## Product
A hydrogen-powered multirotor drone that folds for transport.

## Who needs it
Survey and inspection firms that fly long pipelines and power lines. Battery drones make them land too often. They fit their own instruments and service the aircraft in the field.

## Goals
- Hover for 70 minutes at full take-off mass on one cylinder filling
- Carry 4.3 kg of instruments, with take-off mass under the 25 kg licence limit
- 3,000 W continuous from fuel cells, on a 50 V supply
- Controlled landing after the loss of any one motor
- Three minutes of hover power left if the hydrogen supply fails
- A pilot's camera that looks ahead and straight down

## Limits
- Ready to fly: 2,000 x 1,800 mm in plan, 700 mm high
- Folded: 950 x 700 mm in plan, to share a van with other equipment
- 90 mm of clearance under the body, for stubble and grass
- Folding, and removal of the fuel cell unit, without tools
- Sun and light rain
- Leaking hydrogen must not collect around electronics

## Must fit
- The customers' 13 litre, 300 bar cylinder: 220 mm diameter, 545 mm long, 5.55 kg, neck thread M18 x 1.5
- Instruments that clamp to two round 12 mm rails, 165 mm apart, and take 12 V and 5 V at up to 3 A each
- A satellite receiver whose two antennas stand at least 400 mm apart

## Business
- 50 aircraft a year
- A premium product: flight time matters more than unit cost, but the volume can't repay expensive tooling
- The maker is a small aircraft workshop with general metalworking, sheet work, plastics, composites and electronics assembly, and the usual subcontractors and catalogue suppliers

The designer's answer:

## What 25 kg leaves for instruments

The mass budget is 22.88 kg with an empty cylinder and its regulator. The pieces come to about 22.7 kg, and gas and loose wiring add 0.7 kg. That makes an estimated 23.4 kg at take-off, which leaves 1.6 kg. The full 4.3 kg needs a cylinder about 2.7 kg lighter. I still rate the rails for 4.3 kg, so that short missions can use it.

My structural case is twice the weight in thrust at 25 kg: 2 x 245 / 4 = 123 N at each of four arms.

## Eight rotors inside two metres

Four single rotors are the lightest layout, but one lost motor removes a whole corner of lift. Eight 711 mm rotors in a flat ring would need a radius of 355.5 / sin 22.5° = 929 mm, so the aircraft would span 2,569 mm. I stack them instead: four arms, each with two rotors turning opposite ways.

The motor centres form a rectangle of 1,079 x 879 mm. With the propellers that makes 1,790 x 1,590 mm.

Ideal hover power at 25 kg is 4 x 61.3^1.5 / √(2 x 1.225 x 0.397) = 1.95 kW. At 65% overall efficiency, plus 95 W for electronics, I expect 3.1 kW; at 23.4 kg, 2.8 kW.

Hover torque is an estimated 1.2 N m a motor. If one fails, its partner may need 2.4 N m. The chosen outrunners give 2 N m continuously and 3 N m at peak, so the aircraft can't fly on. Whether a motor holds 2.4 N m for a whole descent without overheating has to be tested. At 100 rpm/V, 3 N m takes about 31 A, and the speed controllers are rated at 60 A.

## Cylinder above, fuel cells below

A cylinder under the frame would put its high-pressure joints below the electronics, where a leak rises into them. It goes on top, in two saddles with straps. The fuel cell module hangs below on the instrument rails, whose front ends stay free.

The frame is a box: two 1 mm 6061 plates, 35 mm apart, with nylon walls, arm clamps and standoffs between them. Carbon plates of 2 mm would weigh 3.1 kg/m² against 2.7. Even with the whole weight at its middle, the box carries 246 N x 0.54 m / 0.036 m = 3.7 kN in each plate, 12 MPa before holes. A central standoff supports the compressed top plate.

## Arms that fold one way round

Arms folded downwards would put the rotor axis, 380 mm from the hinge, below the ground: the hinge is only 375 mm up. Folded in mirrored pairs, two arms on one side would claim the same space. So all four turn the same way by 130°, two along the sides and two across the ends.

Both tubes are 30 mm carbon. The outer one has a 1 mm wall and sees 123 N x 0.328 m = 40 N m where it leaves its socket, 63 MPa. The inner one has 1.5 mm and sees 57 N m at the outer clamp, 62 MPa.

The fold is two 7075 halves that butt together, drawn up by a threaded sleeve. A latch beside the tube would add a part to catch on things; the sleeve encloses the joint. Two short hinge pins, rather than one long one, leave an 11 mm high passage for the wires. Disc springs between the lugs give friction that holds a folded arm.

Hand torque of 5 N m gives about 980 N of preload. Acting 19 mm from the edge of the face, it balances at most 19 N m, less than the 47 N m of the load case. The sleeve must bridge the rest. If it carried everything at its 1.8 mm wall, it would see 19 MPa. Even four times that at the thread's notch, 76 MPa, is under the 159 MPa fatigue strength of 7075-T6. Strength is ample; stiffness and wear need a test. A gaping joint can work the thread loose, so the sleeve needs a catch against unscrewing. That need is missed: a catch that holds at whatever angle the sleeve comes tight, opens by hand and clears the folding arm has still to be worked out.

## Two stacks and a reserve

Two 1.6 kW stacks feed a 1.5 kW converter each, so a failed stack or converter leaves half the fuel cell power. They share one regulator, hose and controller; if one of these fails, only the batteries are left. Two batteries hold 2 x 44.4 V x 2.6 Ah = 231 Wh. Twice the thrust takes about 8.5 kW, or 170 A at 50 V; the stacks give 60 A and each battery 55 A, behind a 100 A fuse.

Each stack sheds about 1.6 kW of heat. At a 20 K rise that takes 66 litres of air a second, from two 80 mm fans; their flow through the stack in the housing has yet to be measured. A baffle and a funnel in the housing part hot air from the inlets.

Gas leaves the regulator at 0.7 bar, with a relief valve that opens at 1 bar. The hose coupling above the frame stands on an open bracket, and the lower hose crosses the frame in a chimney closed to the electronics.

## Rails, legs and small equipment

With 4.3 kg and a 3 g landing each rail carries 63 N, 72 mm ahead of its hanger: 52 MPa in a 12 x 10 mm carbon tube. The module between the hangers gives less. Cam levers clamp the module, which slides 20 mm either way for balance. That offsets only about 0.55 kg of instruments at the middle of the free rails; the rotors trim the rest.

The legs are 20 x 18 mm carbon tubes, splayed 20°. The full 245 N on one foot, 107 mm outside the socket's mouth, gives 26 N m, 97 MPa.

The camera tilts from 25° up to 90° down on a small gimbal motor. About 20 g held 5 mm off the axis needs 0.001 N m, against 0.004 rated. The satellite antennas stand on wings of the front saddle, 448 mm apart.

## Making fifty a year

The frame plates and the module deck are laser-cut. Loaded metal pieces are milled or turned. Walls, saddles, ducts and bumpers are sintered in PA12, which makes hollow shapes without tools. The large housing is printed in ASA, which stands sunlight, and is split into two ends and a belt to fit the printer. The rubber feet justify a mould. The power board and the lamp boards are made to my own layout. Propellers, motors, stacks, cylinder, valves, carbon tubes and the other electronics are bought.

## Wires, assembly and service

Each arm's power pair and pulse lead cross the fold one above the other, through printed guides. The wires are bonded on the frame side only; waves in the outer tube supply the length that folding needs.

Walls, arm seats and electronics go on the bottom plate first, then the equipment below. Soft silicone, which isn't in the model, seals the plate round the board's sockets, and fills each grommet once its leads are in; it can be cut out for a repair. Arms are built aside, slid in and clamped before the top plate closes. The legs, module, batteries and cylinder follow. The propellers come last, after a check that each motor answers its own signal and turns the right way. Four like arm signal plugs could be swapped, so they have 5, 9, 11 and 12 pins, and each fits only its own arm's socket. The flight controller's two 10-pin pulse leads are still alike, and so are the two signal plugs in each pod. A swap there exchanges upper and lower motors and can reverse the yaw control, so the check must be repeated, with the propellers off, whenever one of these has been unplugged. Leads too short to swap would prevent it; their lengths are still to be worked out.

To remove the module, stand it on a block, open its levers, unplug it, shut the regulator's valve, release the hose, pull two R-clips and draw the rails forward.

## Check against the brief

- **Hover, 70 minutes:** to be tested. 0.27 kg of gas x 33.3 kWh/kg x 45% / 3.1 kW gives about 78 minutes.
- **4.3 kg under 25 kg:** missed with the 13 litre cylinder, which leaves 1.6 kg, or 1.2 kg with the larger stacks named below. Would the buyer accept a little under half the flight for 4.3 kg on a cylinder 3.1 kg lighter, in saddles of its own?
- **3,000 W at 50 V:** missed by 60 W, and to be tested. Each converter must make 1,500 W from its stack's 1,600 W, an efficiency of 94%, and the fans and valves then take 60 W of the total. It needs 1,600 W converters on 1,750 W stacks. In proportion to their power these add 0.4 kg, and their fit and cooling in the module must be checked.
- **Loss of one motor:** to be tested.
- **Three minutes' reserve:** missed at 25 kg. There the batteries add 95 W throughout, and after 70 minutes hold about 120 Wh. Less the last 20% of a full charge, that is 74 Wh, or 1.4 minutes. Up to about 24.5 kg, without instrument power, 80% of a full charge gives 3.7 minutes. With the larger stacks 185 Wh / 3.15 kW gives 3.5 minutes, if the batteries stay full. The converters' 3.2 kW is only 50 W above that estimated need, so hover power must be measured first.
- **Camera view:** met ahead, between the lower propellers, whose discs show edge-on from about 13° either side. Straight down it is missed when an instrument fills the space between the free rails, because the camera looks down through there. It must hang ahead of the rails, under the blades that lie there when folded, and leave the rails free to draw out.
- **Open size:** met, 1,790 x 1,590 x 632 mm against 2,000 x 1,800 x 700.
- **Folded size:** about 833 x 605 mm by layout against 950 x 700, to be measured.
- **Ground clearance:** met, 105 mm under the housing against 90.
- **No tools:** met for folding and for removing the module.
- **Sun and rain:** missed, and to be tested. Motors and boards rely on shields and coatings. The cylinder's ends shelter the frame's vents from falling rain, but driven rain can get in, so each vent needs a hood that still lets gas out. The bare PA12 outside needs a lacquer against sunlight.
- **Hydrogen:** to be tested with a leak. The module relies on its open top and fans. Gas rising from it reaches the frame, whose bottom plate is sealed with silicone round sockets and cables; the sockets alone would leave gaps of up to 0.5 mm. Four vents of 28 x 4 mm in the end walls, right under the top plate, let out what still gets in.
- **Cylinder, rails, antenna spacing:** met. The saddles and regulator take the 220 x 545 mm cylinder and its M18 x 1.5 neck, the 12 mm rails are 165 mm apart, and the antennas 448 mm against 400.
- **Instrument power:** to be tested. Each supply has a 5 A converter and a 4 A fuse, because parts rated at just the 3 A asked for would leave no margin. The 12 V and 5 V sockets are the same XT30, so a 5 V instrument can be plugged into 12 V; one voltage needs another connector.
- **Cost:** not costed. The pieces and the feet's mould must be priced for 50 aircraft a year.

The sleeve threads run bare in PTFE grease, which has to be renewed. The arming switch stops the motors but leaves battery and fuel cell power on; the flight controller can shut the fuel cells down, but the batteries stay on until they are unplugged.

## Loose sleeves, short reserve, blocked camera

The model that follows doesn't have the sleeve catches, the larger stacks, the camera ahead of the rails, the vent hoods, the lacquer, the second kind of instrument socket or saddles for a lighter cylinder. All but the saddles hold up its release.

design.py (build123d, millimetres) builds the pieces and their assembly, and ends with product, the parts list, where each made piece names the folder of its shop programs. Its other words: bodies: what moves as one, the first standing still; joins: how the copies of a body hold; joints: a tree, each at 0 in the pose drawn; stops: copies that meet at the end of a range; cables: drawn only; order: each copy with the way it comes from, and how far; show: about six seconds of the product at work; carries: the load of its use; yearly: how many are made in a year; spec: the ratings, loads, sizes and flows of such a product; drives: what moves each axis; tools: tool points with their payload; balances: it walks, flies, swims or balances. Part 1 of 4:

FILE: design.py
"""Hydrogen multirotor with four folding arms and eight coaxial rotors. +X is forward."""

import math
from contextlib import contextmanager

from build123d import *


SUB, KEEP = Mode.SUBTRACT, Mode.INTERSECT
CLEAR = {2: 2.4, 3: 3.4, 4: 4.5}  # clearance holes
CORE = {2: 1.6, 3: 2.5, 4: 3.3}  # tap drills
PITCH = {2: 0.4, 3: 0.5, 4: 0.7}
INSERT_L = {2: 4, 3: 6}  # heat-set inserts; their hole is the thread + 1
CLINCH_D = 4.2  # shank of M3 clinch nuts and standoffs
# Screws go in with medium threadlocker, but for those of the acrylic cup; through bolts have lock nuts.


def sin(a):
    return math.sin(math.radians(a))


def cos(a):
    return math.cos(math.radians(a))


def polar(r, a):
    return (r * cos(a), r * sin(a))


def four(x, y):
    return [(x, y), (-x, y), (-x, -y), (x, -y)]


def both(points):
    """The points and their mirror images in the XZ plane."""
    return [(x, side * y) for x, y in points for side in (1, -1)]


# ---- Centre frame
ARM_Z = 375  # arm axes above the floor
FRAME_X, FRAME_Y, FRAME_CUT = 249, 149, 50  # half length, half width, cut corners
PLATE_T, WALL_H, WALL_T = 1, 35, 1.6
PLATE_BREAK = 0.3  # chamfer round the outer face of each plate, where the frame is carried
FLOOR_Z, ROOF_Z = ARM_Z - WALL_H / 2, ARM_Z + WALL_H / 2  # inner faces of the plates
BELLY_Z, DECK_Z = FLOOR_Z - PLATE_T, ROOF_Z + PLATE_T  # their outer faces
SEAM_X, SEAM_MID, SEAM_Y, SEAM_GAP = 136, -18, 59, 0.15  # joints between the walls
AIR_SLOT = (28, 4)  # vents in the end walls, right under the top plate, where hydrogen would gather
RIM_IN, RIM_PITCH, END_PITCH, BOSS_D = 8, 39, 48, 8  # screws round the rim
RIM_X, RIM_Y = FRAME_X - RIM_IN, FRAME_Y - RIM_IN
RIM_TOP = both([(k * RIM_PITCH, RIM_Y) for k in range(-5, 6)]) + [(s * RIM_X, k * END_PITCH) for s in (1, -1) for k in range(-2, 3)]
RIM_BOTTOM = both([(k * RIM_PITCH, RIM_Y) for k in (-4, -3, -1, 0, 3, 4)] + [(s * RIM_X, k * END_PITCH) for s in (1, -1) for k in (1, 2)])
SMA_X, SMA_D, SMA_THREAD, SMA_PITCH = 9, 6.6, 6.35, 0.706  # antenna socket in the right wall, SMA 1/4-36
SWITCH_X, SWITCH_Z, SWITCH_CUT = 38, 1, (19.2, 13)
SWITCH_WELL, SWITCH_SUNK, SWITCH_TABS = (23, 17), 6, four(3.5, 3.5)  # the rocker lies below the wall's face, where nothing brushes it
PORT_X, PORT_Z, PORT_CUT = 94, -2, (10, 12)
SADDLE_W, SADDLE_Y = 32, (50, 95)  # width; screws into the standoffs
TANK_X, TANK_Z, SADDLE_OFF = -5, 519, 106
SADDLE_X = (TANK_X + SADDLE_OFF, TANK_X - SADDLE_OFF)
SADDLE_POSTS, SIDE_POST = both([(x, y) for x in SADDLE_X for y in SADDLE_Y]), (-25, 100)
INNER_POSTS = both([SIDE_POST]) + [(TANK_X, 0)]  # they pass the power board; the middle one keeps the top plate from buckling at full thrust
PLATE_POSTS = four(164, 120) + INNER_POSTS  # they keep the plates flat
STANDOFFS = SADDLE_POSTS + PLATE_POSTS

# ---- Arms; distances run outward from where the arm's line crosses the centre line
ARM_OFF, ROTOR_S = 100, 621.5
ARMS = {"front right": -45, "front left": 45, "rear left": 135, "rear right": 225}
TUBE_D, STUB_WALL, BOOM_WALL, BOND = 30, 1.5, 1, 0.2  # walls and glue gap
CLAMP_S, CLAMP_PITCH, CLAMP_W, CLAMP_T, CLAMP_GAP = (61, 150), 38, 46, 16, 0.3
CLAMP_SHIFT, CLAMP_THREAD, CLAMP_SEAT = 4, 8, 9  # plate screws and closing screws lie either side of a clamp's middle
SEAT_RAIL, SEAT_WINDOW, SEAT_WIDE, SEAT_EAR = 14, 31, 37, 9  # the rails that join an arm's two lower clamps and carry its leg and a hanger
KEY_D, KEY_L, KEY_PLAY = 3, 35, 0.05  # a cross pin at either end of an arm lies in a clamp's seam and sets its length and roll
STUB_FROM, FOLD_S = 52, 241
ROOT_L, HEAD_L, SOCKET_D, BAND_D, BAND_L = 55, 53, 33.6, 34, 16
LOCK_D, LOCK_PITCH, LOCK_END, LOCK_TURNS = 40, 1.5, -9, 7  # thread M40 x 1.5 on the root
NOSE_D, NOSE_L, COLLAR_L = 37.94, 12, 11  # the sleeve is a union nut: it draws the head by its collar against the root
PIN_Y, PIN_D, PIN_UNDER, PIN_HOLE, KNUCKLE_R = 10.5, 5, 0.02, 5.03, 5.5  # two hinge pins in line, off centre inside the sleeve; they carry the arm only while unlocked
PIN_HEAD, PIN_HEAD_H, PIN_BEVEL = 5.8, 0.8, 0.6  # a pin's head is shut in between the outer lug and the sleeve's bore
WAY_W, WAY_Y, WAY_DEEP, WINDOW_D, WINDOW_Y = 11, 11.5, 10, 27, -2.5  # the wires' way between the knuckles, and the window that lets their plugs through
LUG_IN, LUG_GAP, LUG_TOP = 9, 0.56, 13  # the root's lugs lie inside the head's; each gap squeezes a disc spring to 325 N, whose friction holds a folded arm
RELIEF_Y, RELIEF_DEEP, RELIEF_R = 0.8, 7.6, 3.2
DISC_D, DISC_BORE, DISC_T, DISC_FREE = 10, 5.2, 0.5, 0.75  # DIN 2093 A
GUIDE_AT, GUIDE_END, GUIDE_T, BEND_R = 25, 29, 1, 22  # led at GUIDE_AT in both halves, the wires bend to BEND_R
THROAT, GUIDE_SLIT = 4.8, 4.2  # the wires slide in the head's throat as the arm folds
FOLD = 130
PARK = {("rear right", 1): 180, ("front right", 0): 15}  # folded blade pairs that are turned off their arm, away from the antennas and the pressure sensor's lead
GROOVE_X, GROOVE_W, GROOVE_D = -21, 2.3, 37.6  # the thread's relief holds an O-ring 37.5 x 1.5 that brakes the sleeve
RIVET_X, RIVET_HOLE, RIVET_HEAD, RIVET_SUNK = 30, 3.3, 6.7, 0.4
SLEEVE_D, SLEEVE_L, SLEEVE_STEP_D, SLEEVE_GRIP = 44, 44, 41, 36
SLEEVE_MOUTH, SLEEVE_BORE, SLEEVE_NECK, SLEEVE_THREAD, SLEEVE_RELIEF = 40.1, 38, 34.6, (3.3, 13), (40.4, 3)
SLEEVE_X, SLEEVE_TRAVEL = -22, 48
STUB_L = FOLD_S - NOSE_L - GUIDE_T - STUB_FROM
BOOM_FROM = FOLD_S + NOSE_L + GUIDE_T

# ---- Pods, motors, propellers
POD_R, POD_H, POD_IN, POD_DEEP = 40, 17.5, 38.5, 14.7
POD_WEB, POD_HUB, POD_RIB, POD_HOLE = 1.2, 43, 3, 21  # the floor is a thin web between the motor's seat, the ribs and the wall
BOOM_L = ROTOR_S - POD_R - 0.5 - BOOM_FROM
NECK_X, NECK_R, NECK_LUGS, NECK_Y, LUG_W, LUG_H = -88.5, 17.3, (-79, -64), 19.5, 9, 6
BARREL_R, NECK_RIM, FLARE_X, FLARE_ANGLE = 16.6, 4, (-47, -30), 20  # the neck has a rim at its mouth, and flares into the drum
POD_KEY_X = sum(NECK_LUGS) / 2
POD_GAP, DOWEL_D, DOWEL_L = 0.25, 5, 3.5  # hollow dowels in the ears hold the halves in line and apart, so that the neck can close
EAR_Y, POD_FILLET = 46.5, 2.1
POD_SCREWS = [(x, NECK_Y) for x in NECK_LUGS] + [(0, EAR_Y)]
LAMP_W, LAMP_H, LAMP_X, VENT_Y, VENT_W, VENT_H = 44, 19, 27, 30, 6, 3.5
LAMP_BOARD, LAMP_PADS, LED_PITCH = (36, 13, 1), [(5, 4), (-5, 4)], 10
ESC_Y, ESC_PAD, ESC_Z, ESC_SIZE = 25, (14, 8), 12.2, (40, 41, 6.5)
PHASE_X, PHASE_Y, PHASE_D, PHASE_SLOT = -31, 11, 3.2, (5, 12)
MOTOR_D, MOTOR_H, MOTOR_PCD, SHAFT_D, PILOT_D, HUB_PCD = 87, 29, 32, 12, 10, 20
MOTOR_SCREWS = [polar(MOTOR_PCD / 2, 45 + 90 * k) for k in range(4)]
BEARING_D, BEARING_W, BEARING_Z = 21, 5, (3, 17)  # 6801
HUB_SCREWS = [polar(HUB_PCD / 2, 45 + 90 * k) for k in range(4)]
HUB_BOSS_D, HUB_BOSS_H, HUB_T, HUB_SEAT, PIVOT_X, POST_D = 28, 7, 3, 9, 30, 8
HUB_OUTLINE = [(43, -10, 8), (43, 10, 8), (0, 17, 60), (-43, 10, 8), (-43, -10, 8), (0, -17, 60)]
EYE_R, EYE_T, EYE_L, WASHER_T, BLADE_FOLD = 12, 7, 16, 0.5, 100
HUB_TOP = HUB_BOSS_H + HUB_T + EYE_T + 2 * WASHER_T
POST_IN = 1.5  # the posts enter the cap, which so shares the blades' pull
PIVOTS = [(PIVOT_X, 0), (-PIVOT_X, 0)]
STOP_Y, STOP_R = 11, 3  # four pillars carry the cap and stop the folded blades
STOP_X = PIVOT_X + STOP_R - (EYE_R + STOP_R - (STOP_Y - STOP_R) * cos(BLADE_FOLD)) / sin(BLADE_FOLD)
PROP_D = 711
BLADE = [  # from the pivot: span, leading edge, trailing edge, pitch angle, thickness, droop; 28 x 9.2
    (14, 11.5, -11.5, 0, 6.6, 0), (18, 11.8, -12, 1, 6.6, 0), (23, 12.8, -16, 7, 6.5, 0), (30, 14.5, -25, 15, 6.3, 0),
    (40, 16.5, -35, 19, 6, 0), (52, 18, -42, 20, 5.6, 0), (66, 19.5, -46, 19.5, 5.2, 0), (82, 20.5, -47, 18, 4.8, 0),
    (100, 21, -46, 16, 4.5, 0), (120, 21, -42, 14, 4.2, 0), (145, 21, -33, 12, 4, 0), (170, 21, -26, 10.5, 3.8, 0),
    (195, 21, -21, 9.5, 3.5, 0), (220, 21, -18, 8.5, 3.2, 0), (245, 21, -15, 7.5, 3, 0), (267, 21, -13.2, 7, 2.8, 0),
    (283, 21, -12.2, 6.5, 2.6, 0), (293, 20.9, -11.7, 6.5, 2.5, 0), (299, 20.4, -11.5, 6.5, 2.5, 0.3), (304, 18.7, -11.3, 6.5, 2.4, 1.4),
    (309, 14.8, -11.3, 6.5, 2.3, 3.9), (313, 10.9, -11.4, 6.5, 2.2, 6.4), (317, 6.5, -11.5, 6.5, 2.1, 9), (321, 2, -11.7, 6.5, 2, 11.6),
    (PROP_D / 2 - PIVOT_X, -3, -12, 6.5, 1.9, 14.5)]
BLADE_FLAT = 30  # the airfoil has turned from the flat root into a wing at this span
SPIN = {"front right": 1, "front left": -1, "rear left": 1, "rear right": -1}  # upper rotors; 1 is anticlockwise from above
ROTOR_POSE = {"front right": (90, 94), "front left": (92, 92), "rear left": (87, 90), "rear right": (91, 89)}  # upper, lower

# ---- Legs
LEG_S, LEG_LEAN, LEG_D, LEG_WALL = 126.5, 20, 20, 1
LEG_SCREWS, LEG_SEAT, FLANGE, FLANGE_SHIFT, FLANGE_AT = both([(-16, CLAMP_PITCH / 2), (11, CLAMP_PITCH / 2)]), 4, (40, 49), -5, 9.5
LEG_BOSS_D, LEG_BOSS_L, LEG_FROM, LEG_SHOULDER = 24, 36, 7, 16
FOOT_R, FOOT_L, FOOT_DEEP, FOOT_EDGE = 14, 42, 34, 6
FOOT_AT = (BELLY_Z - FOOT_EDGE - (FOOT_R - FOOT_EDGE) * sin(LEG_LEAN)) / cos(LEG_LEAN) + FOOT_EDGE  # its sole, along the leg
LEG_L = FOOT_AT - (FOOT_L - FOOT_DEEP) - LEG_FROM

# ---- Cylinder and cradle
TANK_R, TANK_HALF, DOME_L, TANK_WALL, LINER_T, BOSS_R, NECK_END, NECK_THREAD = 110, 155, 108, 7, 2, 24, 282, 18
SHELL_T, FACE_T, SHELL_FIT, RIM_L = 1.2, 1.2, 0.15, 8  # the thin rims stretch over a full-size cylinder
FACE_TURN, BED_SPOKE, BED_WINDOW = -3, 10, (37, 93)  # the face is bonded on two rings and on a spoke under each seam
BUMPER_R = TANK_R + SHELL_FIT + 2.5
FRONT_RIM, FRONT_BAND = 147, [(165, BUMPER_R), (187, 111.6), (208, 108.3), (231, 100)]
FRONT_FACE = [(231, 100), (245, 89), (260, 67), (268.5, 45), (271, 31)]
REAR_RIM, REAR_DOME = 129, [(155, BUMPER_R), (178, 111.5), (205, 105), (240, 90), (266, 70), (284, 43), (292, 0)]
TAB_X, TAB_L, TAB_W, TAB_CUT, TABS, REAR_TURN = (186, 168), 28, 13, 3.5, 6, 15  # front, rear
SADDLE_HALF, HORN_Y, STRAP_PIN, STRAP_W, STRAP_T, SADDLE_BASE = 132, 123, (116.5, 1), 20, 1.5, 4
SADDLE_WINDOWS = [[(116, -22, 3), (102, -58, 3), (118, -68, 3)], [(119, -77, 3), (98, -65, 3), (93, -73, 3), (122, -96, 4)],
                  [(123, -105, 3), (88, -79, 3), (79, -88, 3), (118, -119, 4), (124, -119, 2)], [(106, -119, 2), (73, -93, 3), (20, -119, 1)]]
SADDLE_FACE, SADDLE_SKIN = 2, 1.5  # a saddle is hollow between its two faces, and its bars are thin webs there
HEAD_ROOM = (7, 4)  # across and high: the rear saddle's foot clears the heads of the arms' inner clamp screws
SADDLE_WEBS = [((93, -57), (131, -80)), ((84, -71), (131, -107)), ((70, -86), (119, -124))]
WING_Y, WING_Z, WING_T, GNSS_Y, GNSS_SCREWS = 240, -3, 8, 224, [(9, 0), (-9, 0)]
WING_WINDOW = [(121.5, -29, 1.5), (137, -33, 2), (123, -68, 1)]
POST_AT, POST_H, POST_FOOT, POST_T, POST_SCREWS = (72, -130), 40, 5, 3, [(-16, 0), (0, 18)]
HOSE_D, COUPLING_THREAD, COUPLING_STEM, CHIMNEY_D = 6, 12, 15, 14  # the hose passes the frame in a chimney that is shut to the inside
GNSS_HOLE, SENSOR_HOLE = (58, 104), (190, 50)  # cable ways in the top plate; an SMA plug passes before the slit grommet goes in
PROBE_X, PROBE_L, PROBE_PLUG = 240, 21, (10, 14)  # the temperature probe on the rear dome and its angled plug

# ---- Rails and what hangs under the frame
RAIL_D, RAIL_WALL, RAIL_Y, RAIL_Z, RAIL_FROM, RAIL_L = 12, 1, 82.5, 281, -162, 436
RAIL_BORE, RAIL_CAP = 12.1, 2  # the collars when open; the plugs that round the ends
PAYLOAD_X = 216  # the middle of the free length of the rails, ahead of the module
HANGER_X, HANGER_T, HANGER_W, HANGER_R, HANGER_HOLE, HANGER_PITCH = 144, 6, 22, 13, 16, 14
HANGER_H = BELLY_Z - RAIL_Z
RAIL_STOPS, CLIP_D, CLIP_L = (HANGER_X - 7, HANGER_X + 8.5), 2.5, 45  # an R-clip and a cross screw hold a rail at the front hanger; with the clip pulled it draws out by hand
TRUSS_X, TRUSS_T, TRUSS_H, TRUSS_FOOT, TRUSS_BOLT_Y, COLLAR_R, BAR_T, BAR_Y = 58, 12, 40, 4, 98, 8.5, 6, 66
# With its levers open, the module slides 20 either way to balance the aircraft; the collars' jaws pass beside the battery cage.
JAW_IN, JAW_OUT, JAW_Z, JAW_TOP, JAW_SLIT = 8, 6, 10, 14.5, 3
CAM_R, CAM_LIFT, CAM_PIN, CAM_FLAT, LEVER_SLOT, LEVER_FORK, LEVER_EYE = 4.7, 0.4, 6, 2, 6.4, 7, (4.4, 8, -15)
CAM_Y, LEVER_OPEN, LEAD_IN = JAW_OUT + CAM_R + CAM_LIFT, 120, 0.4
CAGE_X, CAGE_Y, CAGE_H, CAGE_T, CAGE_EARS, DOOR_Z, DOOR_T = 50, 73.5, 67, 2, four(56, 58), -14, 3
BATTERY, BATTERY_LEAD_Z, BATTERY_TAB_Z = (43.4, 141.4, 58), 14, 7  # leads and pull tab lie above the module's collars
PAD, PAD_FREE = (40, 10, 3.6), 5  # foam pads take up the packs' tolerance and swelling
BAY = [size + PAD[2] for size in BATTERY]
BAY_X = (CAGE_T + BAY[0]) / 2
RADIO_X, RADIO, RADIO_FEET = 100, (60, 136, 62), four(34.5, 30)
RADIO_SMA, RADIO_SOCKET = [(-10, -22), (10, -22)], (0, -46)  # on its left side
FOOT_T = 4  # under the heads of the screws that hang cage, tray and radio from clinch nuts
TRAY_FEET, TRAY_Y, TRAY_T, TRAY_H, LIDAR_X, LIDAR_SCREWS = both([(-214, 57), (-123, 71)]), 62, 4, 76, -146, [(0, 20), (0, -20)]
WHIP_AT = (-152, -122)  # second radio antenna

# ---- Fuel cell module; its origin is the middle of the deck's upper face
MODULE_Z = RAIL_Z - TRUSS_H
DECK_X, DECK_Y, DECK_T = 92, 116, 4
DECK_WINDOW = [(82, 6, 5), (82, 91, 8), (50, 91, 4), (50, 110, 5)]
STACK_Y, STACK_W, STACK_H, END_T = 74, 84, 110, 10
STACK_Z = -DECK_T - STACK_H / 2
STACK_SCREWS, STACK_FACE_SCREWS = four(DECK_X - END_T / 2, 29), four(DECK_X - END_T / 2, 42)
VALVE_Z, LUG_X, LUG_Y, LUG_Z = 28, 98, 20, 24
SHROUD_T, BAFFLE_T, BAFFLE_INSET, FAN_S, FAN_T, FAN_X, FAN_P = 12, 1.2, 5, 80, 25, 41, 71.5
FAN_SCREWS = [(FAN_P / 2, FAN_P / 2), (-FAN_P / 2, -FAN_P / 2)]
CONVERTER_Y, CONVERTER_W, CONVERTER_X, CONVERTER_Z, CONVERTER_SCREWS = 191, 56, 85, 12, (-16, 16)
CONVERTER_LEADS, LEAD_Z = ((-79, 9.5), (79, 4)), -11  # where its output and its control lead leave it, and their notches' width; the level at which they pass the baffle
BAFFLE_Y, BAFFLE_TOP, BAFFLE_LAP = STACK_Y + STACK_W / 2 + SHROUD_T + FAN_T, -1, 3  # a bulkhead in the housing laps the baffle all round
BRAIN_X, BRAIN_SCREWS, MANIFOLD_X, MANIFOLD_SCREWS, GAS_D, GAS_Z = -17, [(-22, 0), (22, 0)], 32, [(-11, 0), (11, 0)], 10, 9
HOUSING_X, HOUSING_Y, HOUSING_LOW, HOUSING_TOP, HOUSING_T = 117, 231, -124, 27, 1.2
SHOULDER, HOUSING_BOLT, HOUSING_BOLT_H = (70, -12), (75, 103), 36
BOSS_RIB_T, BOSS_RIB_FOOT = 2.4, 24  # a rib ties each boss to shoulder and hood and stands on the deck, so that the module can be lifted by its ends
HOOD = [(99, 36), (152, 39), (225, 27)]  # the raised roof, seen from the front
END_WINDOW, MULLIONS = [(-92, -37, 2), (92, -37, 2), (92, 2, 2), (69, 21, 2), (-69, 21, 2), (-92, 2, 2)], (-70, 0, 70)
PURGE_AT, SUMP, OPEN_TOP, OPEN_Y, INLET_X, INLET_Y = (-50, 24), 12, 134, 114, 93, (50, 118)
BELT_Y, LAP_L, LAP_T, LAP_PLAY = 82, 6, 1.2, 0.5  # two ends and a belt between them, so that each fits the printer

# ---- Avionics
BOARD_X, BOARD, BOARD_POST = -35, (120, 220, 2), 12
BOARD_LIFT = BOARD_POST - PLATE_T
BOARD_SCREWS = both([(-55, 84), (10, 86), (55, 84), (-55, 46), (55, 46)]) + [(-50, 0)]
BOARD_WAYS, WAY_HOLE = [(x - BOARD_X, y) for x, y in INNER_POSTS], 8.4
SOCKET_X, SOCKET_YS = -32, (-18, -6, 6, 18)  # payload sockets, on the board
# Keyed plugs: width, height and pitch of the poles; how far they go in, and how far they stand out
AS150, XT90, XT60, GH = (31, 16, 18, 11, 24), (21.3, 10.4, 11, 9, 18), (15.5, 8.2, 7.2, 7, 9), (8.2, 4.2, 1.25, 3, 3)
PLUG_WALL, PLUG_GRIP = 0.8, 0.04
ROUND_PLUG = (14.5, 10, 8, 36)  # M12: body, nose, depth and length
ROUND_PINS, ROUND_HOLE = [polar(2.5, 45 + 90 * k) for k in range(4)] + [(0, 0)], 1.2
# The sources plug in from below, into sockets that reach through the bottom plate
BATTERY_SOCKETS = {"front battery": (38, 99), "rear battery": (-17, 99)}
CELL_SOCKETS = {"left cell": (-47, 101), "right cell": (38, -101)}
MODULE_SOCKET = (-6, -100)
HALL_AT, HALL_PITCH, HALL_SLOT = (-12, 85), 10, (6, 2)  # the terminals of a battery's current sensor, across from its socket
SOCKET_L, SOCKET_PLAY = BOARD_POST + 2, 1
ARM_PLUG_Y, POLE_IN, POLE_HOLE, SOURCE_HOLE = 32, 14, 2.7, {AS150: 6, XT90: 5}
POWER_PLUGS = {arm: (math.copysign(BOARD[0] / 2, cos(a)), math.copysign(ARM_PLUG_Y, sin(a)), 0 if cos(a) > 0 else 180) for arm, a in ARMS.items()}  # XT60: x, y and the way they face
PILOT_PLUGS, PILOT_LIDAR, PILOT_PORTS = {"supply A": 17, "supply B": 4.5, "bus": -7}, -17, (15, 5, -5, -15)
PULSE_PLUGS = {"upper motors": (44, 10, 90), "lower motors": (44, -10, 90)}
SIGNAL_PLUGS = {  # JST GH, upright: x, y and their turn
    **{arm: (math.copysign(36, cos(a)), math.copysign(ARM_PLUG_Y, sin(a)), 90) for arm, a in ARMS.items()},
    **{name: (54, y, 90) for name, y in PILOT_PLUGS.items()},
    "switch": (54, -73, 90), "camera": (54, -56.5, 90), "radio": (7, 32, 0), "gauge": (21, 32, 0), "probe": (-54, -13, 90)}
GH_KINDS = {  # each pin-out and each arm has a pin count of its own, so that no lead fits a socket that would harm it or stir another arm: pins, and the sockets that have them
    "Signal plug": (4, ["bus", "gauge", "probe"]), "Pilot plug": (6, ["supply A", "supply B"]),
    **{f"{arm.capitalize()} plug": (pins, [arm]) for arm, pins in zip(ARMS, (5, 9, 11, 12))},
    "Accessory plug": (7, ["camera", "radio"]), "Switch plug": (8, ["switch"]), "Pulse plug": (10, list(PULSE_PLUGS))}
GH_PINS = {name: pins for pins, names in GH_KINDS.values() for name in names}
GH_SPOTS = SIGNAL_PLUGS | PULSE_PLUGS
SWITCH_PINS = (3, 4, 5, 6)  # feed and return of each pole
PILOT_X, PILOT_SCREWS, PILOT_REAR, PILOT_PULSE, PILOT_FRONT = 62, four(28, 16), -30, -23, 27  # its three rows of sockets
RECEIVER_AT, RECEIVER_SCREWS, RECEIVER_SMA = (50, 96), [(-16, 0), (16, 0)], [(-8, 7), (8, 7)]
FEED_HOLE, FEED_D = (100, 120), 25  # the radio's plugs pass it
LIDAR_HOLE, PROBE_HOLE, SMALL_HOLE = (-170, 0), (-200, 0), 12

# ---- Camera; its origin lies on the tilt axis
CAMERA_X, CAMERA_Z, CAMERA_POST_H, CAMERA_PLATE_T, DAMPER_H = 212, 303, 10, 1.5, 8
CAMERA_POSTS, DAMPERS, DAMPER_HOLE = four(8, 11), four(17, 17), 6
BASE_TOP = BELLY_Z - CAMERA_POST_H - CAMERA_PLATE_T - DAMPER_H - CAMERA_Z
CUP_R, CUP_T, CUP_TOP, CUP_FLANGE, CUP_FLANGE_T, CUP_SIDE, CUP_LOW, CUP_EDGE = 32, 2, 22, 38, 2.5, -6, -22, 9
CUP_SCREWS = [polar(35, 30 + 60 * k) for k in range(6)]
YOKE_Y, YOKE_T, GIMBAL_L, GIMBAL_SCREWS, CAMERA_W, CAMERA_BACK = 23.5, 2.5, 10, [(0, 5), (0, -5)], 19, -7


# ---- Sketches
def xy(z=0):
    return Plane.XY.offset(z)


def yz(x=0):
    return Plane.YZ.offset(x)


def xz(y=0):
    """Sketch x is X and sketch y is Z; the normal is -Y."""
    return Plane.XZ.offset(-y)


def outline(plane, *loops):
    """Polygons; a third number rounds that corner."""
    with BuildSketch(plane) as sketch:
        for loop in loops:
            with BuildLine():
                FilletPolyline(*[p[:2] for p in loop], radius=[p[2] if len(p) > 2 else 0 for p in loop], close=True)
            make_face()
    return sketch.sketch


def circles(plane, points, d):
    with BuildSketch(plane) as sketch:
        with Locations(*points):
            Circle(d / 2)
    return sketch.sketch


def pads(plane, points, w, h, r=0):
    with BuildSketch(plane) as sketch:
        with Locations(*points):
            if r >= min(w, h) / 2:
                SlotOverall(max(w, h), min(w, h), rotation=90 * (h > w))
            else:
                RectangleRounded(w, h, r) if r else Rectangle(w, h)
    return sketch.sketch


def hexagon(plane, across):
    with BuildSketch(plane) as sketch:
        RegularPolygon(across / 2, 6, major_radius=False)
    return sketch.sketch


def keyed(plane, plug, inset=0):
    """The face of a plug; two cut corners tell its poles apart."""
    w, h = plug[0] / 2 - inset, plug[1] / 2 - inset
    return outline(plane, [(-w, -h), (w - 0.6 * h, -h), (w, -0.4 * h), (w, 0.4 * h), (w - 0.6 * h, h), (-w, h)])


def mirrored(half):
    """A loop that is symmetric about the sketch's y axis."""
    return half + [(-p[0], *p[1:]) for p in half[::-1] if p[0]]


O = [(0, 0)]


# ---- Places
def arm_place(arm):
    return Location((math.copysign(ARM_OFF, cos(ARMS[arm])), 0, ARM_Z), (0, 0, ARMS[arm]))


def on_arms(points):
    """Points given along and across an arm, on all four, in plan."""
    return [tuple((arm_place(arm) * Pos(s, t)).position)[:2] for arm in ARMS for s, t in points]


def about(centre, points):
    return [(centre[0] + x, centre[1] + y) for x, y in points]


CLAMP_SCREWS = on_arms(both([(s, CLAMP_PITCH / 2) for s in CLAMP_S]))
LEG_HOLES = on_arms(about((LEG_S, 0), LEG_SCREWS))
HANGER_INNER, HANGER_OUTER = (four(HANGER_X, RAIL_Y + side * HANGER_PITCH / 2) for side in (-1, 1))
TOP_HOLES = RIM_TOP + CLAMP_SCREWS + STANDOFFS + about(POST_AT, POST_SCREWS)
TOP_WAYS = both([GNSS_HOLE]) + [SENSOR_HOLE]
HUNG_SCREWS = CAGE_EARS + TRAY_FEET + about((RADIO_X, 0), RADIO_FEET)
BOTTOM_HOLES = (RIM_BOTTOM + CLAMP_SCREWS + STANDOFFS + LEG_HOLES + HANGER_INNER + HANGER_OUTER + about((CAMERA_X, 0), CAMERA_POSTS)
                + about((PILOT_X, 0), PILOT_SCREWS) + about(RECEIVER_AT, RECEIVER_SCREWS))
CLINCH_HOLES = HUNG_SCREWS + about((BOARD_X, 0), BOARD_SCREWS)
BOTTOM_WAYS = [LIDAR_HOLE, PROBE_HOLE, (CAMERA_X, 0)]
SOURCE_SOCKETS = {AS150: list(BATTERY_SOCKETS.values()), XT90: list(CELL_SOCKETS.values())}
WAY_D = 8


# ---- Frame
def frame_outline(inset=0):
    x, y, cut = FRAME_X - inset, FRAME_Y - inset, FRAME_CUT - inset * (2 - math.sqrt(2))
    return mirrored([(x - cut, -y), (x, cut - y), (x, y - cut), (x - cut, y)])


def make_top_plate():  # aluminium
    with BuildPart() as plate:
        extrude(outline(xy(), frame_outline()), PLATE_T)
        chamfer(plate.edges().group_by(Axis.Z)[-1], PLATE_BREAK)
        extrude(circles(xy(), TOP_HOLES, CLEAR[3]), PLATE_T, mode=SUB)
        extrude(circles(xy(), TOP_WAYS + [POST_AT], SMALL_HOLE), PLATE_T, mode=SUB)
    return plate.part


def make_bottom_plate():  # aluminium
    with BuildPart() as plate:
        extrude(outline(xy(), frame_outline()), PLATE_T)
        chamfer(plate.edges().group_by(Axis.Z)[0], PLATE_BREAK)
        extrude(circles(xy(), BOTTOM_HOLES, CLEAR[3]), PLATE_T, mode=SUB)
        extrude(circles(xy(), CLINCH_HOLES, CLINCH_D), PLATE_T, mode=SUB)
        extrude(circles(xy(), [WHIP_AT], SMA_D), PLATE_T, mode=SUB)
        extrude(circles(xy(), BOTTOM_WAYS + [POST_AT], SMALL_HOLE), PLATE_T, mode=SUB)  # cable ways
        extrude(circles(xy(), [FEED_HOLE], FEED_D), PLATE_T, mode=SUB)
        extrude(pads(xy(), [(BOARD_X + SOCKET_X, y) for y in SOCKET_YS], 12, 7, 2), PLATE_T, mode=SUB)  # XT30 payload sockets
        for plug, spots in SOURCE_SOCKETS.items():
            extrude(pads(xy(), about((BOARD_X, 0), spots), plug[0] + SOCKET_PLAY, plug[1] + SOCKET_PLAY, 0.8), PLATE_T, mode=SUB)
        extrude(circles(xy(), about((BOARD_X, 0), [MODULE_SOCKET]), ROUND_PLUG[0] + SOCKET_PLAY), PLATE_T, mode=SUB)
    return plate.part


def wall(x0, x1, y0, y1):
    """The stretch of the rim wall between two seams, with a hollow boss for two inserts at each screw."""
    bosses = [(x, y) for x, y in RIM_TOP if x0 < x < x1 and y0 < y < y1]
    roots = [(x, math.copysign(FRAME_Y - 3, y)) if abs(y) == RIM_Y else (math.copysign(FRAME_X - 3, x), y) for x, y in bosses]
    with BuildPart() as part:
        extrude(outline(xy(), frame_outline()), WALL_H / 2, both=True)
        extrude(outline(xy(), frame_outline(WALL_T)), WALL_H / 2, both=True, mode=SUB)
        extrude(pads(xy(), [((x0 + x1) / 2, (y0 + y1) / 2)], x1 - x0 - 2 * SEAM_GAP, y1 - y0 - 2 * SEAM_GAP), WALL_H, both=True, mode=KEEP)
        extrude(circles(xy(), bosses, BOSS_D), WALL_H / 2, both=True)
        extrude(pads(xy(), roots, 4, 4), WALL_H / 2, both=True)
        extrude(circles(xy(), bosses, 4), WALL_H / 2, both=True, mode=SUB)
    return part.part


def make_corner_wall():
    with BuildPart() as corner:
        add(wall(SEAM_X, FRAME_X + 1, SEAM_Y, FRAME_Y + 1))
        extrude(circles(Plane((ARM_OFF, 0, 0), z_dir=(1, 1, 0)), O, TUBE_D + 0.8), FOLD_S, mode=SUB)
    return corner.part


def make_end_wall():
    w, h = AIR_SLOT
    with BuildPart() as end:
        add(wall(SEAM_X, FRAME_X + 1, -SEAM_Y, SEAM_Y))
        extrude(pads(yz(FRAME_X), [(side * END_PITCH / 2, WALL_H / 2) for side in (1, -1)], w, 2 * h), -2 * WALL_T, mode=SUB)
    return end.part


def make_rear_side_wall():
    return wall(-SEAM_X, SEAM_MID, SEAM_Y, FRAME_Y + 1)


def make_front_side_wall():
    return wall(SEAM_MID, SEAM_X, SEAM_Y, FRAME_Y + 1)


def make_port_wall():
    with BuildPart() as side:
        add(wall(SEAM_MID, SEAM_X, -FRAME_Y - 1, -SEAM_Y))
        extrude(circles(xy(), [POST_AT], CHIMNEY_D), WALL_H / 2, both=True)  # chimney
        extrude(pads(xy(), [(POST_AT[0] - 2, (POST_AT[1] - FRAME_Y + 1) / 2)], WALL_T, FRAME_Y + POST_AT[1] - 1), WALL_H / 2, both=True)
        extrude(circles(xy(), [POST_AT], SMALL_HOLE - 0.5), WALL_H / 2 + PLATE_T, both=True)  # its ends line the holes in both plates
        extrude(circles(xy(), [POST_AT], WAY_D), WALL_H, both=True, mode=SUB)
        extrude(circles(xz(-FRAME_Y), [(SMA_X, 0)], SMA_D), -WALL_T, mode=SUB)
        extrude(pads(xz(-FRAME_Y), [(SWITCH_X, SWITCH_Z)], *[size + 2 for size in SWITCH_WELL]), -SWITCH_SUNK - WALL_T)
        extrude(pads(xz(-FRAME_Y), [(SWITCH_X, SWITCH_Z)], *SWITCH_WELL), -SWITCH_SUNK, mode=SUB)
        extrude(pads(xz(-FRAME_Y), [(SWITCH_X, SWITCH_Z)], *SWITCH_CUT), -2 * RIM_IN, mode=SUB)
        extrude(pads(xz(-FRAME_Y), [(PORT_X, PORT_Z)], *PORT_CUT), -WALL_T, mode=SUB)
    return side.part


CLAMP_PLATE, CLAMP_CLOSE = both([(-CLAMP_SHIFT, CLAMP_PITCH / 2)]), both([(CLAMP_SHIFT, CLAMP_PITCH / 2)])
KEY_SLOT = KEY_D + KEY_PLAY


def key_slot(x, depth=KEY_SLOT):
    """The groove for an arm's cross pin, to be cut along y."""
    return pads(xz(), [(x, 0)], KEY_SLOT, depth)


def make_clamp_cap():
    with BuildPart() as cap:
        extrude(outline(yz(), mirrored([(CLAMP_W / 2, CLAMP_GAP), (CLAMP_W / 2, WALL_H / 2, 1)])), CLAMP_T / 2, both=True)
        extrude(circles(yz(), O, TUBE_D), CLAMP_T, both=True, mode=SUB)
        extrude(circles(xy(WALL_H / 2), CLAMP_PLATE, 3), -CLAMP_THREAD, mode=SUB)
        extrude(circles(xy(WALL_H / 2), CLAMP_PLATE, CORE[3]), -CLAMP_THREAD - 2, mode=SUB)
        extrude(circles(xy(), CLAMP_CLOSE, CLEAR[3]), CLAMP_SEAT, mode=SUB)
        extrude(circles(xy(CLAMP_SEAT), CLAMP_CLOSE, 6), WALL_H, mode=SUB)
        extrude(key_slot(-CLAMP_SHIFT), CLAMP_W, both=True, mode=SUB)
    return cap.part


SEAT_X = [s + CLAMP_SHIFT - LEG_S for s in CLAMP_S]
SEAT_PLATE, SEAT_CLOSE = ([p for x in SEAT_X for p in about((x, 0), screws)] for screws in (CLAMP_PLATE, CLAMP_CLOSE))
SEAT_HANGER = Vector(HANGER_INNER[0][0] - ARM_OFF, HANGER_INNER[0][1]).rotate(Axis.Z, -ARMS["front left"])
SEAT_EARS, SEAT_KEY_X = both([(SEAT_HANGER.X - LEG_S, SEAT_HANGER.Y)]), CLAMP_S[0] - LEG_S


def make_arm_seat():
    """The lower halves of an arm's two clamps, in one with the rails that the leg is screwed to; the origin is on the arm's axis above the leg."""
    low, middle, span = -WALL_H / 2, [(sum(SEAT_X) / 2, 0)], SEAT_X[1] - SEAT_X[0]
    with BuildPart() as seat:
        with BuildSketch(xy(low)) as plan:
            add(pads(xy(), middle, span + CLAMP_T, CLAMP_W))
            add(circles(xy(), SEAT_EARS, SEAT_EAR))  # for a hanger's inner screw
            fillet([v for v in plan.vertices() if abs(abs(v.Y) - CLAMP_W / 2) < 0.01 and abs(v.X - SEAT_EARS[0][0]) < SEAT_EAR], 3.2)
        extrude(amount=SEAT_RAIL)
        extrude(pads(xy(low), [(x, 0) for x in SEAT_X], CLAMP_T, CLAMP_W), -low - CLAMP_GAP)
        extrude(pads(xy(low), middle, span - CLAMP_T, SEAT_WINDOW, 4.5), WALL_H, mode=SUB)
        inner, outer = LEG_SCREWS[0][0], LEG_SCREWS[2][0]
        for x0, x1 in ((SEAT_X[0] + CLAMP_T / 2, inner - 4), (inner + 4, outer - 4)):  # the rails are slim between the leg's screws
            extrude(pads(xy(low), [((x0 + x1) / 2, 0)], x1 - x0, SEAT_WIDE, 4.5), WALL_H, mode=SUB)
        extrude(circles(yz(), O, TUBE_D), LEG_S, both=True, mode=SUB)
        extrude(key_slot(SEAT_KEY_X), CLAMP_W, both=True, mode=SUB)
        extrude(circles(xy(low), SEAT_EARS, CLEAR[3]), SEAT_RAIL, mode=SUB)
        extrude(circles(xy(low), SEAT_PLATE, 3), CLAMP_THREAD, mode=SUB)
        extrude(circles(xy(low), SEAT_PLATE, CORE[3]), CLAMP_THREAD + 2, mode=SUB)
        extrude(circles(xy(low), LEG_SCREWS, 3), SEAT_RAIL, mode=SUB)
        extrude(circles(xy(), SEAT_CLOSE, 3), -CLAMP_THREAD - 1, mode=SUB)
        extrude(circles(xy(), SEAT_CLOSE, CORE[3]), -CLAMP_THREAD - 3, mode=SUB)
    return seat.part


def tube(d, thick, length, holes=()):
    """Stock carbon tube, cut to length and cross-drilled; holes: place and size."""
    with BuildPart() as part:
        extrude(circles(yz(), O, d), length)
        chamfer(part.edges().filter_by(GeomType.CIRCLE), LEAD_IN)
        extrude(circles(yz(), O, d - 2 * thick), length, mode=SUB)
        for x, hole in holes:
            extrude(circles(xz(), [(x, 0)], hole), d, both=True, mode=SUB)
    return part.part


def make_stub_tube():
    return tube(TUBE_D, STUB_WALL, STUB_L, [(CLAMP_S[0] - STUB_FROM, KEY_SLOT), (FOLD_S - RIVET_X - STUB_FROM, RIVET_HOLE)])


def make_arm_tube():
    return tube(TUBE_D, BOOM_WALL, BOOM_L, [(FOLD_S + RIVET_X - BOOM_FROM, RIVET_HOLE), (ROTOR_S + POD_KEY_X - BOOM_FROM, KEY_SLOT)])


def make_leg():
    return tube(LEG_D, LEG_WALL, LEG_L)


def make_rail():
    return tube(RAIL_D, RAIL_WALL, RAIL_L, [(x - RAIL_FROM, 3.2) for x in RAIL_STOPS])


# ---- Arm fold; the origin is the middle of the faces that butt
RIVET_SEAT = SOCKET_D / 2 - RIVET_SUNK
RIVET_CONE = (RIVET_HEAD - RIVET_HOLE) / 2 / math.tan(math.radians(60))
NOSE_R, SOCKET_R, BAND_R = NOSE_D / 2, SOCKET_D / 2, BAND_D / 2
LOCK_R, LOCK_FROM, LIP_X = LOCK_D / 2, GROOVE_X + GROOVE_W, GROOVE_X - 1
ROOT_SKIN = [(KNUCKLE_R, NOSE_R), (LOCK_END + LOCK_R - NOSE_R, NOSE_R), (LOCK_END, LOCK_R), (LIP_X, LOCK_R), (LIP_X, SOCKET_R),
             (BAND_L - ROOT_L + 0.5, SOCKET_R), (BAND_L - ROOT_L, BAND_R), (2 - ROOT_L, BAND_R), (-ROOT_L, BAND_R - 1)]
HEAD_SKIN = [(-KNUCKLE_R, NOSE_R), (COLLAR_L - LEAD_IN, NOSE_R), (COLLAR_L, NOSE_R - LEAD_IN), (COLLAR_L, SOCKET_R),
             (HEAD_L - BAND_L - 0.5, SOCKET_R), (HEAD_L - BAND_L, BAND_R), (HEAD_L - 2, BAND_R), (HEAD_L, BAND_R - 1)]
SOCKET_BORE = TUBE_D + BOND


def knuckle_plan(way):
    """What is left of a half in plan: the knuckle, and the bevel that stops the folded arm. way: 1 head, -1 root."""
    far, reach = way * 2 * ROOT_L, LOCK_D - PIN_Y
    with BuildSketch() as plan:
        add(outline(xy(), [(0, -LOCK_D), (far, -LOCK_D), (far, LOCK_D), (way * reach * math.tan(math.radians(FOLD / 2)), LOCK_D), (0, PIN_Y)]))
        add(circles(xy(), [(0, PIN_Y)], 2 * KNUCKLE_R))
        fillet(plan.vertices().sort_by_distance((0, PIN_Y, 0))[:2], RELIEF_R)
    return plan.sketch


def wire_way():
    """Seen along the arm: the slot between the knuckles, and the window behind it."""
    with BuildSketch(yz()) as way:
        Circle(WINDOW_D / 2)
        add(pads(xy(), [(WINDOW_Y + WINDOW_D / 2, 0)], WINDOW_D, WINDOW_D), mode=SUB)
        fillet([v for v in way.vertices() if abs(v.X - WINDOW_Y) < 0.01], RELIEF_R)
        add(pads(xy(), O, 2 * WAY_Y, WAY_W, RELIEF_R))
    return way.sketch


def fold_half(way, skin, length, inner, outer):
    """Its two lugs lie between the heights inner and outer."""
    mouth, bore, seat = way * length, SOCKET_BORE / 2, way * NOSE_L
    with BuildPart() as half:
        revolve(outline(xy(), skin + [(mouth, bore + LEAD_IN), (mouth - way * LEAD_IN, bore), (seat, bore), (seat, 0), (-way * KNUCKLE_R, 0)]), Axis.X)
        extrude(knuckle_plan(way), LOCK_D, both=True, mode=KEEP)
        extrude(wire_way(), NOSE_L, both=True, mode=SUB)
        extrude(pads(yz(way * WAY_DEEP), [(LOCK_R / 2, 0)], LOCK_R + 2 * RELIEF_R, WAY_W), -way * 2 * WAY_DEEP, mode=SUB)
        extrude(pads(yz(way * RELIEF_DEEP), [(RELIEF_Y + 15, side * (outer + 10)) for side in (1, -1)], 30, 20, RELIEF_R), -way * 2 * RELIEF_DEEP, mode=SUB)
        extrude(pads(yz(way * RELIEF_DEEP), [(RELIEF_Y + 15, 0)], 30, 2 * inner, RELIEF_R), -way * 2 * RELIEF_DEEP, mode=SUB)
        extrude(circles(xy(), [(0, PIN_Y)], PIN_HOLE), outer, both=True, mode=SUB)
        sink = [(0, RIVET_SEAT - 6), (RIVET_HOLE / 2, RIVET_SEAT - 6), (RIVET_HOLE / 2, RIVET_SEAT - RIVET_CONE), (RIVET_HEAD / 2 + 1.732, RIVET_SEAT + 1), (0, RIVET_SEAT + 1)]
        for side in (1, -1):
            revolve(outline(xy(), [(way * RIVET_X + r, side * y) for r, y in sink]), Axis((way * RIVET_X, 0, 0), (0, 1, 0)), mode=SUB)
    return half.part


def make_fold_root():
    with BuildPart() as root:
        add(fold_half(-1, ROOT_SKIN, ROOT_L, WAY_W / 2, LUG_IN))
        revolve(pads(xy(), [(GROOVE_X + GROOVE_W / 2, GROOVE_D / 2 + 2)], GROOVE_W, 4), Axis.X, mode=SUB)
    return root.part


def make_fold_head():
    return fold_half(1, HEAD_SKIN, HEAD_L, LUG_IN + LUG_GAP, LUG_TOP)


PIN_L, PIN_SHANK = LUG_TOP - WAY_W / 2, PIN_D - PIN_UNDER  # it ends flush with the wires' way, and leaves room for its nickel


def make_hinge_pin():
    """The origin is under its head."""
    with BuildPart() as pin:
        extrude(circles(xy(), O, PIN_SHANK), -PIN_L)
        extrude(circles(xy(), O, PIN_HEAD), PIN_HEAD_H)
        chamfer(pin.faces().sort_by(Axis.Z)[0].edges(), LEAD_IN)
        chamfer(pin.faces().sort_by(Axis.Z)[-1].edges(), PIN_BEVEL)
    return pin.part

def trumpet(start, wall):
    """In plan, the room that the wires sweep from the straight arm to the folded one, grown by a wall."""
    half = THROAT / 2 + wall
    with BuildSketch() as plan:
        add(outline(xy(), [(start, -half), (GUIDE_END, -half), (GUIDE_END, half), (GUIDE_AT, half), (GUIDE_AT, BEND_R), (start, BEND_R)]))
        add(circles(xy(), [(GUIDE_AT, BEND_R)], 2 * (BEND_R - half)), mode=SUB)
    return plan.sketch


def make_wire_guide():
    """Its flange lies between the socket's seat and the tube, and its lip covers the metal's edge. The sleeved wires are laid in through the slit.
    They are bonded in the root's throat only; in the head's they stay free, and draw on the waves in the arm."""
    high, lip = WAY_W / 2 - 0.1, WAY_DEEP - 0.6
    with BuildPart() as guide:
        extrude(circles(yz(NOSE_L), O, TUBE_D - 0.2), GUIDE_T)
        extrude(trumpet(NOSE_L, GUIDE_T), high + GUIDE_T, both=True)
        extrude(pads(yz(NOSE_L), [(WAY_Y / 2, 0)], WAY_Y - 0.4, WAY_W - 0.4, RELIEF_R), lip - NOSE_L)
        extrude(trumpet(lip - 1, 0), high, both=True, mode=SUB)
        extrude(pads(yz(), [(-TUBE_D / 2, 0)], TUBE_D, GUIDE_SLIT), GUIDE_END, mode=SUB)
    return guide.part


SLEEVE_SKIN = [(0, SLEEVE_D / 2 - 1), (1, SLEEVE_D / 2), (SLEEVE_GRIP - 1.5, SLEEVE_D / 2), (SLEEVE_GRIP, SLEEVE_STEP_D / 2),
               (SLEEVE_L - 1.5, SLEEVE_STEP_D / 2), (SLEEVE_L, SLEEVE_STEP_D / 2 - 1.5)]
SLEEVE_SHOULDER, RELIEF_END = COLLAR_L - SLEEVE_X, SLEEVE_THREAD[1] + SLEEVE_RELIEF[1]
SLEEVE_INSIDE = [(0, SLEEVE_MOUTH / 2 + LEAD_IN), (LEAD_IN, SLEEVE_MOUTH / 2), (SLEEVE_THREAD[0], SLEEVE_MOUTH / 2), (SLEEVE_THREAD[0], LOCK_R), (SLEEVE_THREAD[1], LOCK_R),
                 (SLEEVE_THREAD[1], SLEEVE_RELIEF[0] / 2), (RELIEF_END, SLEEVE_RELIEF[0] / 2), (RELIEF_END, SLEEVE_BORE / 2),
                 (SLEEVE_SHOULDER, SLEEVE_BORE / 2), (SLEEVE_SHOULDER, SLEEVE_NECK / 2), (SLEEVE_L, SLEEVE_NECK / 2)]


def make_lock_sleeve():  # its thread, bore and shoulder are bare, and run in PTFE grease
    with BuildPart() as sleeve:
        revolve(outline(xy(), SLEEVE_SKIN + SLEEVE_INSIDE[::-1]), Axis.X)
    return sleeve.part


# ---- Pod; the origin is on the rotor axis, in the seam
FLARE = [(FLARE_X[0], BARREL_R), (FLARE_X[1], BARREL_R + (FLARE_X[1] - FLARE_X[0]) * math.tan(math.radians(FLARE_ANGLE)))]
NECK_SKIN = [(NECK_X, NECK_R), (NECK_X + NECK_RIM, NECK_R), (NECK_X + NECK_RIM, BARREL_R), *FLARE]


def pod_plan():
    with BuildSketch() as plan:
        Circle(POD_R)
        add(outline(xy(), [(x, -y) for x, y in FLARE] + FLARE[::-1]))
        add(pads(xy(), [(NECK_X / 2, 0)], -NECK_X, 2 * NECK_R))
        for x, y in POD_SCREWS:
            add(pads(xy(), [(x, 0)], LUG_W, 2 * y + LUG_W, LUG_W))
        fillet([v for v in plan.vertices() if v.X > NECK_X + 1 and (abs(abs(v.Y) - NECK_R) < 0.01 and v.X < -POD_R or -POD_R < v.X < FLARE_X[1] or abs(abs(v.X) - LUG_W / 2) < 0.01 and abs(v.Y) < POD_R)], POD_FILLET)
    return plan.sketch


def web_plan():
    """The four pockets in the pod's floor."""
    with BuildSketch() as plan:
        Circle(POD_IN)
        Circle(POD_HUB / 2, mode=SUB)
        Rectangle(ESC_PAD[0] + POD_RIB, 2 * POD_R, mode=SUB)
        add(pads(xy(), [(POD_R / 2, 0)], POD_R, POD_RIB), mode=SUB)
        add(pads(xy(), [(-POD_R / 2, PHASE_Y)], POD_R, PHASE_SLOT[1] + POD_RIB), mode=SUB)
        fillet(plan.vertices(), 3)
    return plan.sketch


def make_pod_half():
    with BuildPart() as pod:
        revolve(outline(xy(), [(NECK_X, 0), *NECK_SKIN, (FLARE_X[1], 0)]), Axis.X)
        extrude(pads(xy(LUG_H), O, -2 * NECK_X + 2, 2 * POD_R), POD_H - LUG_H, mode=KEEP)
        extrude(pod_plan(), LUG_H)
        extrude(circles(xy(), O, 2 * POD_R), POD_H)
        extrude(circles(xy(), O, 2 * POD_IN), POD_DEEP, mode=SUB)
        extrude(pads(xy(ESC_Z), both([(0, ESC_Y)]), *ESC_PAD, 3), POD_DEEP - ESC_Z)  # they carry the speed controller
        extrude(web_plan(), POD_H - POD_WEB, mode=SUB)
        extrude(circles(yz(NECK_X), O, TUBE_D), 6 - NECK_X - POD_IN, mode=SUB)  # tube seat
        split(bisect_by=xy(POD_GAP))
        extrude(key_slot(POD_KEY_X), POD_R, both=True, mode=SUB)
        extrude(circles(xy(), both([(0, EAR_Y)]), DOWEL_D + 0.05), DOWEL_L / 2, mode=SUB)
        extrude(pads(yz(POD_IN / 2), O, LAMP_W, LAMP_H, LAMP_H), POD_R, mode=SUB)
        extrude(pads(xy(), both([(POD_IN * 0.75, VENT_Y)]), POD_IN * 0.7, VENT_W), VENT_H, mode=SUB)
        extrude(circles(xy(), POD_SCREWS, CLEAR[3]), LUG_H, mode=SUB)
        extrude(circles(xy(), [(x, -y) for x, y in POD_SCREWS], 3), LUG_H, mode=SUB)
        extrude(circles(xy(), both([(0, ESC_Y)]), 3), POD_H, mode=SUB)
        extrude(circles(xy(), MOTOR_SCREWS, CLEAR[4]), POD_H, mode=SUB)
        extrude(circles(xy(), O, POD_HOLE), POD_H, mode=SUB)
        extrude(pads(xy(), [(PHASE_X, PHASE_Y)], *PHASE_SLOT, PHASE_SLOT[0]), POD_H, mode=SUB)
    return pod.part


def lens_relief():
    """What is sunk into the lens's face, between its rim and the three buttons over the LEDs."""
    with BuildPart() as relief:
        extrude(pads(yz(LAMP_X), O, LAMP_W - 5, LAMP_H - 5, LAMP_H), POD_R)
        extrude(circles(yz(LAMP_X), [(k * LED_PITCH, 0) for k in (-1, 0, 1)], 7.5), POD_R, mode=SUB)
        extrude(circles(xy(), O, 2 * POD_R - 1), LAMP_H, both=True, mode=SUB)
    return relief.part


def make_lamp_lens():
    w, h, t = LAMP_BOARD
    with BuildPart() as lens:
        extrude(pads(yz(LAMP_X), O, LAMP_W + 3, LAMP_H + 4, LAMP_H + 4), POD_R)  # flange inside the pod
        extrude(circles(xy(), O, 2 * POD_IN - 0.2), LAMP_H, both=True, mode=KEEP)
        extrude(pads(yz(LAMP_X), O, LAMP_W - 0.6, LAMP_H - 0.6, LAMP_H), POD_R)
        extrude(circles(xy(), O, 2 * POD_R + 0.6), LAMP_H, both=True, mode=KEEP)
        add(lens_relief(), mode=SUB)
        extrude(pads(yz(LAMP_X), O, w + 0.6, h + 0.6, 3.3), t, mode=SUB)
        extrude(pads(yz(LAMP_X), O, w - 2, h - 2, 2), 6, mode=SUB)
    return lens.part


def make_lamp_board():
    with BuildPart() as board:
        extrude(pads(xy(), O, *LAMP_BOARD[:2], 3), LAMP_BOARD[2])
    return board.part


# ---- Propeller; it is bought whole and balanced
def make_hub():
    plate = HUB_BOSS_H + HUB_T
    with BuildPart() as hub:
        extrude(circles(xy(), O, HUB_BOSS_D), HUB_BOSS_H)
        extrude(outline(xy(HUB_BOSS_H), HUB_OUTLINE), HUB_T)
        extrude(circles(xy(plate), four(STOP_X - STOP_R, STOP_Y - STOP_R), 2 * STOP_R), HUB_TOP - plate)
        extrude(circles(xy(plate), PIVOTS, POST_D), HUB_TOP + POST_IN - plate)
        extrude(circles(xy(), PIVOTS, CLEAR[4]), HUB_TOP + POST_IN, mode=SUB)
        extrude(circles(xy(), O, PILOT_D), HUB_TOP, mode=SUB)
        chamfer([e for e in hub.edges().filter_by(GeomType.CIRCLE).group_by(Axis.Z)[0] if abs(e.radius - PILOT_D / 2) < 0.01], LEAD_IN)
        extrude(circles(xy(), HUB_SCREWS, CLEAR[3]), HUB_TOP, mode=SUB)
        extrude(circles(xy(HUB_SEAT), HUB_SCREWS, 6), HUB_TOP, mode=SUB)
    return hub.part


CAP_WINDOWS = [[(-22, s * 3, 1.5), (22, s * 3, 1.5), (22, s * 8.5, 3), (0, s * 12, 40), (-22, s * 8.5, 3)] for s in (1, -1)]


def make_hub_cap():
    with BuildPart() as cap:
        extrude(outline(xy(), HUB_OUTLINE), HUB_T)
        extrude(outline(xy(), *CAP_WINDOWS), HUB_T, mode=SUB)
        extrude(circles(xy(), PIVOTS, CLEAR[4]), HUB_T, mode=SUB)
        extrude(circles(xy(), PIVOTS, POST_D + 0.02), POST_IN, mode=SUB)
    return cap.part


def chord_ends(row, hand):
    """Leading and trailing edge of a blade section."""
    x, lead, trail, angle, _, droop = row
    return [Vector(x, hand * y, y * math.tan(math.radians(angle)) - droop) for y in (lead, trail)]


def airfoil(row, hand):
    """A closed section that starts under the blade; its nose lies a quarter of the way round, its tail three quarters."""
    nose, tail = chord_ends(row, hand)
    wing = min(1, (row[0] - BLADE[0][0]) / (BLADE_FLAT - BLADE[0][0]))
    points = []
    for k in range(24):
        turn = 15 * k - 90
        u, s = (1 - cos(turn)) / 2, round(sin(turn), 6)
        half = math.copysign(row[4] / 2 * ((1 - wing) * abs(s) ** 0.6 + wing * abs(s) * (1.35 - 0.7 * u) ** 1.1), s)
        camber = wing * 0.12 * (nose - tail).length * u * (1 - u)
        points.append(nose + (tail - nose) * u + Vector(0, 0, half + camber))
    return Wire([Edge.make_spline(points, periodic=True, parameters=list(range(25)))])


def blade_wing(hand):
    return Solid.make_loft([airfoil(row, hand) for row in BLADE])


def blade_eye():  # its metal bush is drawn in one with it
    with BuildPart() as eye:
        extrude(outline(xy(), [(EYE_L, -EYE_R), (EYE_L, EYE_R), (0, EYE_R), (0, -EYE_R)]), EYE_T / 2, both=True)
        extrude(circles(xy(), O, 2 * EYE_R), EYE_T / 2, both=True)
        extrude(circles(xy(), O, POST_D + 0.06), EYE_T, both=True, mode=SUB)
    return eye.part


def blade(hand):
    with BuildPart() as part:
        add(blade_wing(hand))
        add(blade_eye())
    return part.part


def make_blade_ccw():
    return blade(1)


def make_blade_cw():
    return blade(-1)


# ---- Legs
def leg_plane(along=0):
    """Square to the leg, so far down it from the bottom plate."""
    way = Vector(sin(LEG_LEAN), 0, -cos(LEG_LEAN))
    return Plane(way * along, x_dir=(cos(LEG_LEAN), 0, sin(LEG_LEAN)), z_dir=way)


def gusset_plan(z):
    """The flange is thick only under the leaning boss."""
    return pads(xy(z), [(FLANGE_AT * sin(LEG_LEAN) + LEG_BOSS_L / 2, 0)], LEG_BOSS_L + LEG_BOSS_D + 1, LEG_BOSS_D + 1, LEG_BOSS_D)


def make_leg_socket():
    with BuildPart() as socket:
        extrude(pads(leg_plane(FLANGE_AT), [(FLANGE_SHIFT, 0)], *FLANGE, 4), -2 * FLANGE_AT)
        extrude(pads(xy(-LEG_SEAT), O, 2 * LEG_BOSS_L, 2 * LEG_BOSS_L) - gusset_plan(-LEG_SEAT), -LEG_BOSS_L, mode=SUB)
        extrude(circles(leg_plane(FLANGE_AT), O, LEG_BOSS_D), LEG_BOSS_L - FLANGE_AT)
        split(bisect_by=Plane.XY, keep=Keep.BOTTOM)
        extrude(circles(leg_plane(LEG_FROM), O, LEG_D + BOND), LEG_BOSS_L, mode=SUB)
        chamfer(socket.faces().sort_by(Axis.Z)[0].inner_wires()[0].edges(), LEAD_IN)
        extrude(circles(leg_plane(), O, LEG_SHOULDER), LEG_FROM, both=True, mode=SUB)
        extrude(circles(xy(), LEG_SCREWS, CLEAR[3]), -LEG_SEAT, mode=SUB)
    return socket.part


def make_foot():
    r, groove = FOOT_R, FOOT_R - 1.5
    skin = [(0, 0), (r, 0, FOOT_EDGE), (r, 12, 1.5), (groove, 13, 0.5), (groove, 15, 0.5), (r + 0.7, 16.5, 1.5), (r + 0.7, 27, 1.5), (groove, 28.5, 0.5),
            (groove, 31, 0.5), (r, 32, 1.5), (r, FOOT_L, 2.5)]
    grip = LEG_D / 2 - 0.15
    with BuildPart() as foot:
        revolve(outline(xz(), skin + [(grip, FOOT_L), (grip, FOOT_L - FOOT_DEEP), (0, FOOT_L - FOOT_DEEP)]))
    return foot.part


# ---- Cradle; the origin is on the cylinder's axis
SADDLE_LOW = DECK_Z - TANK_Z
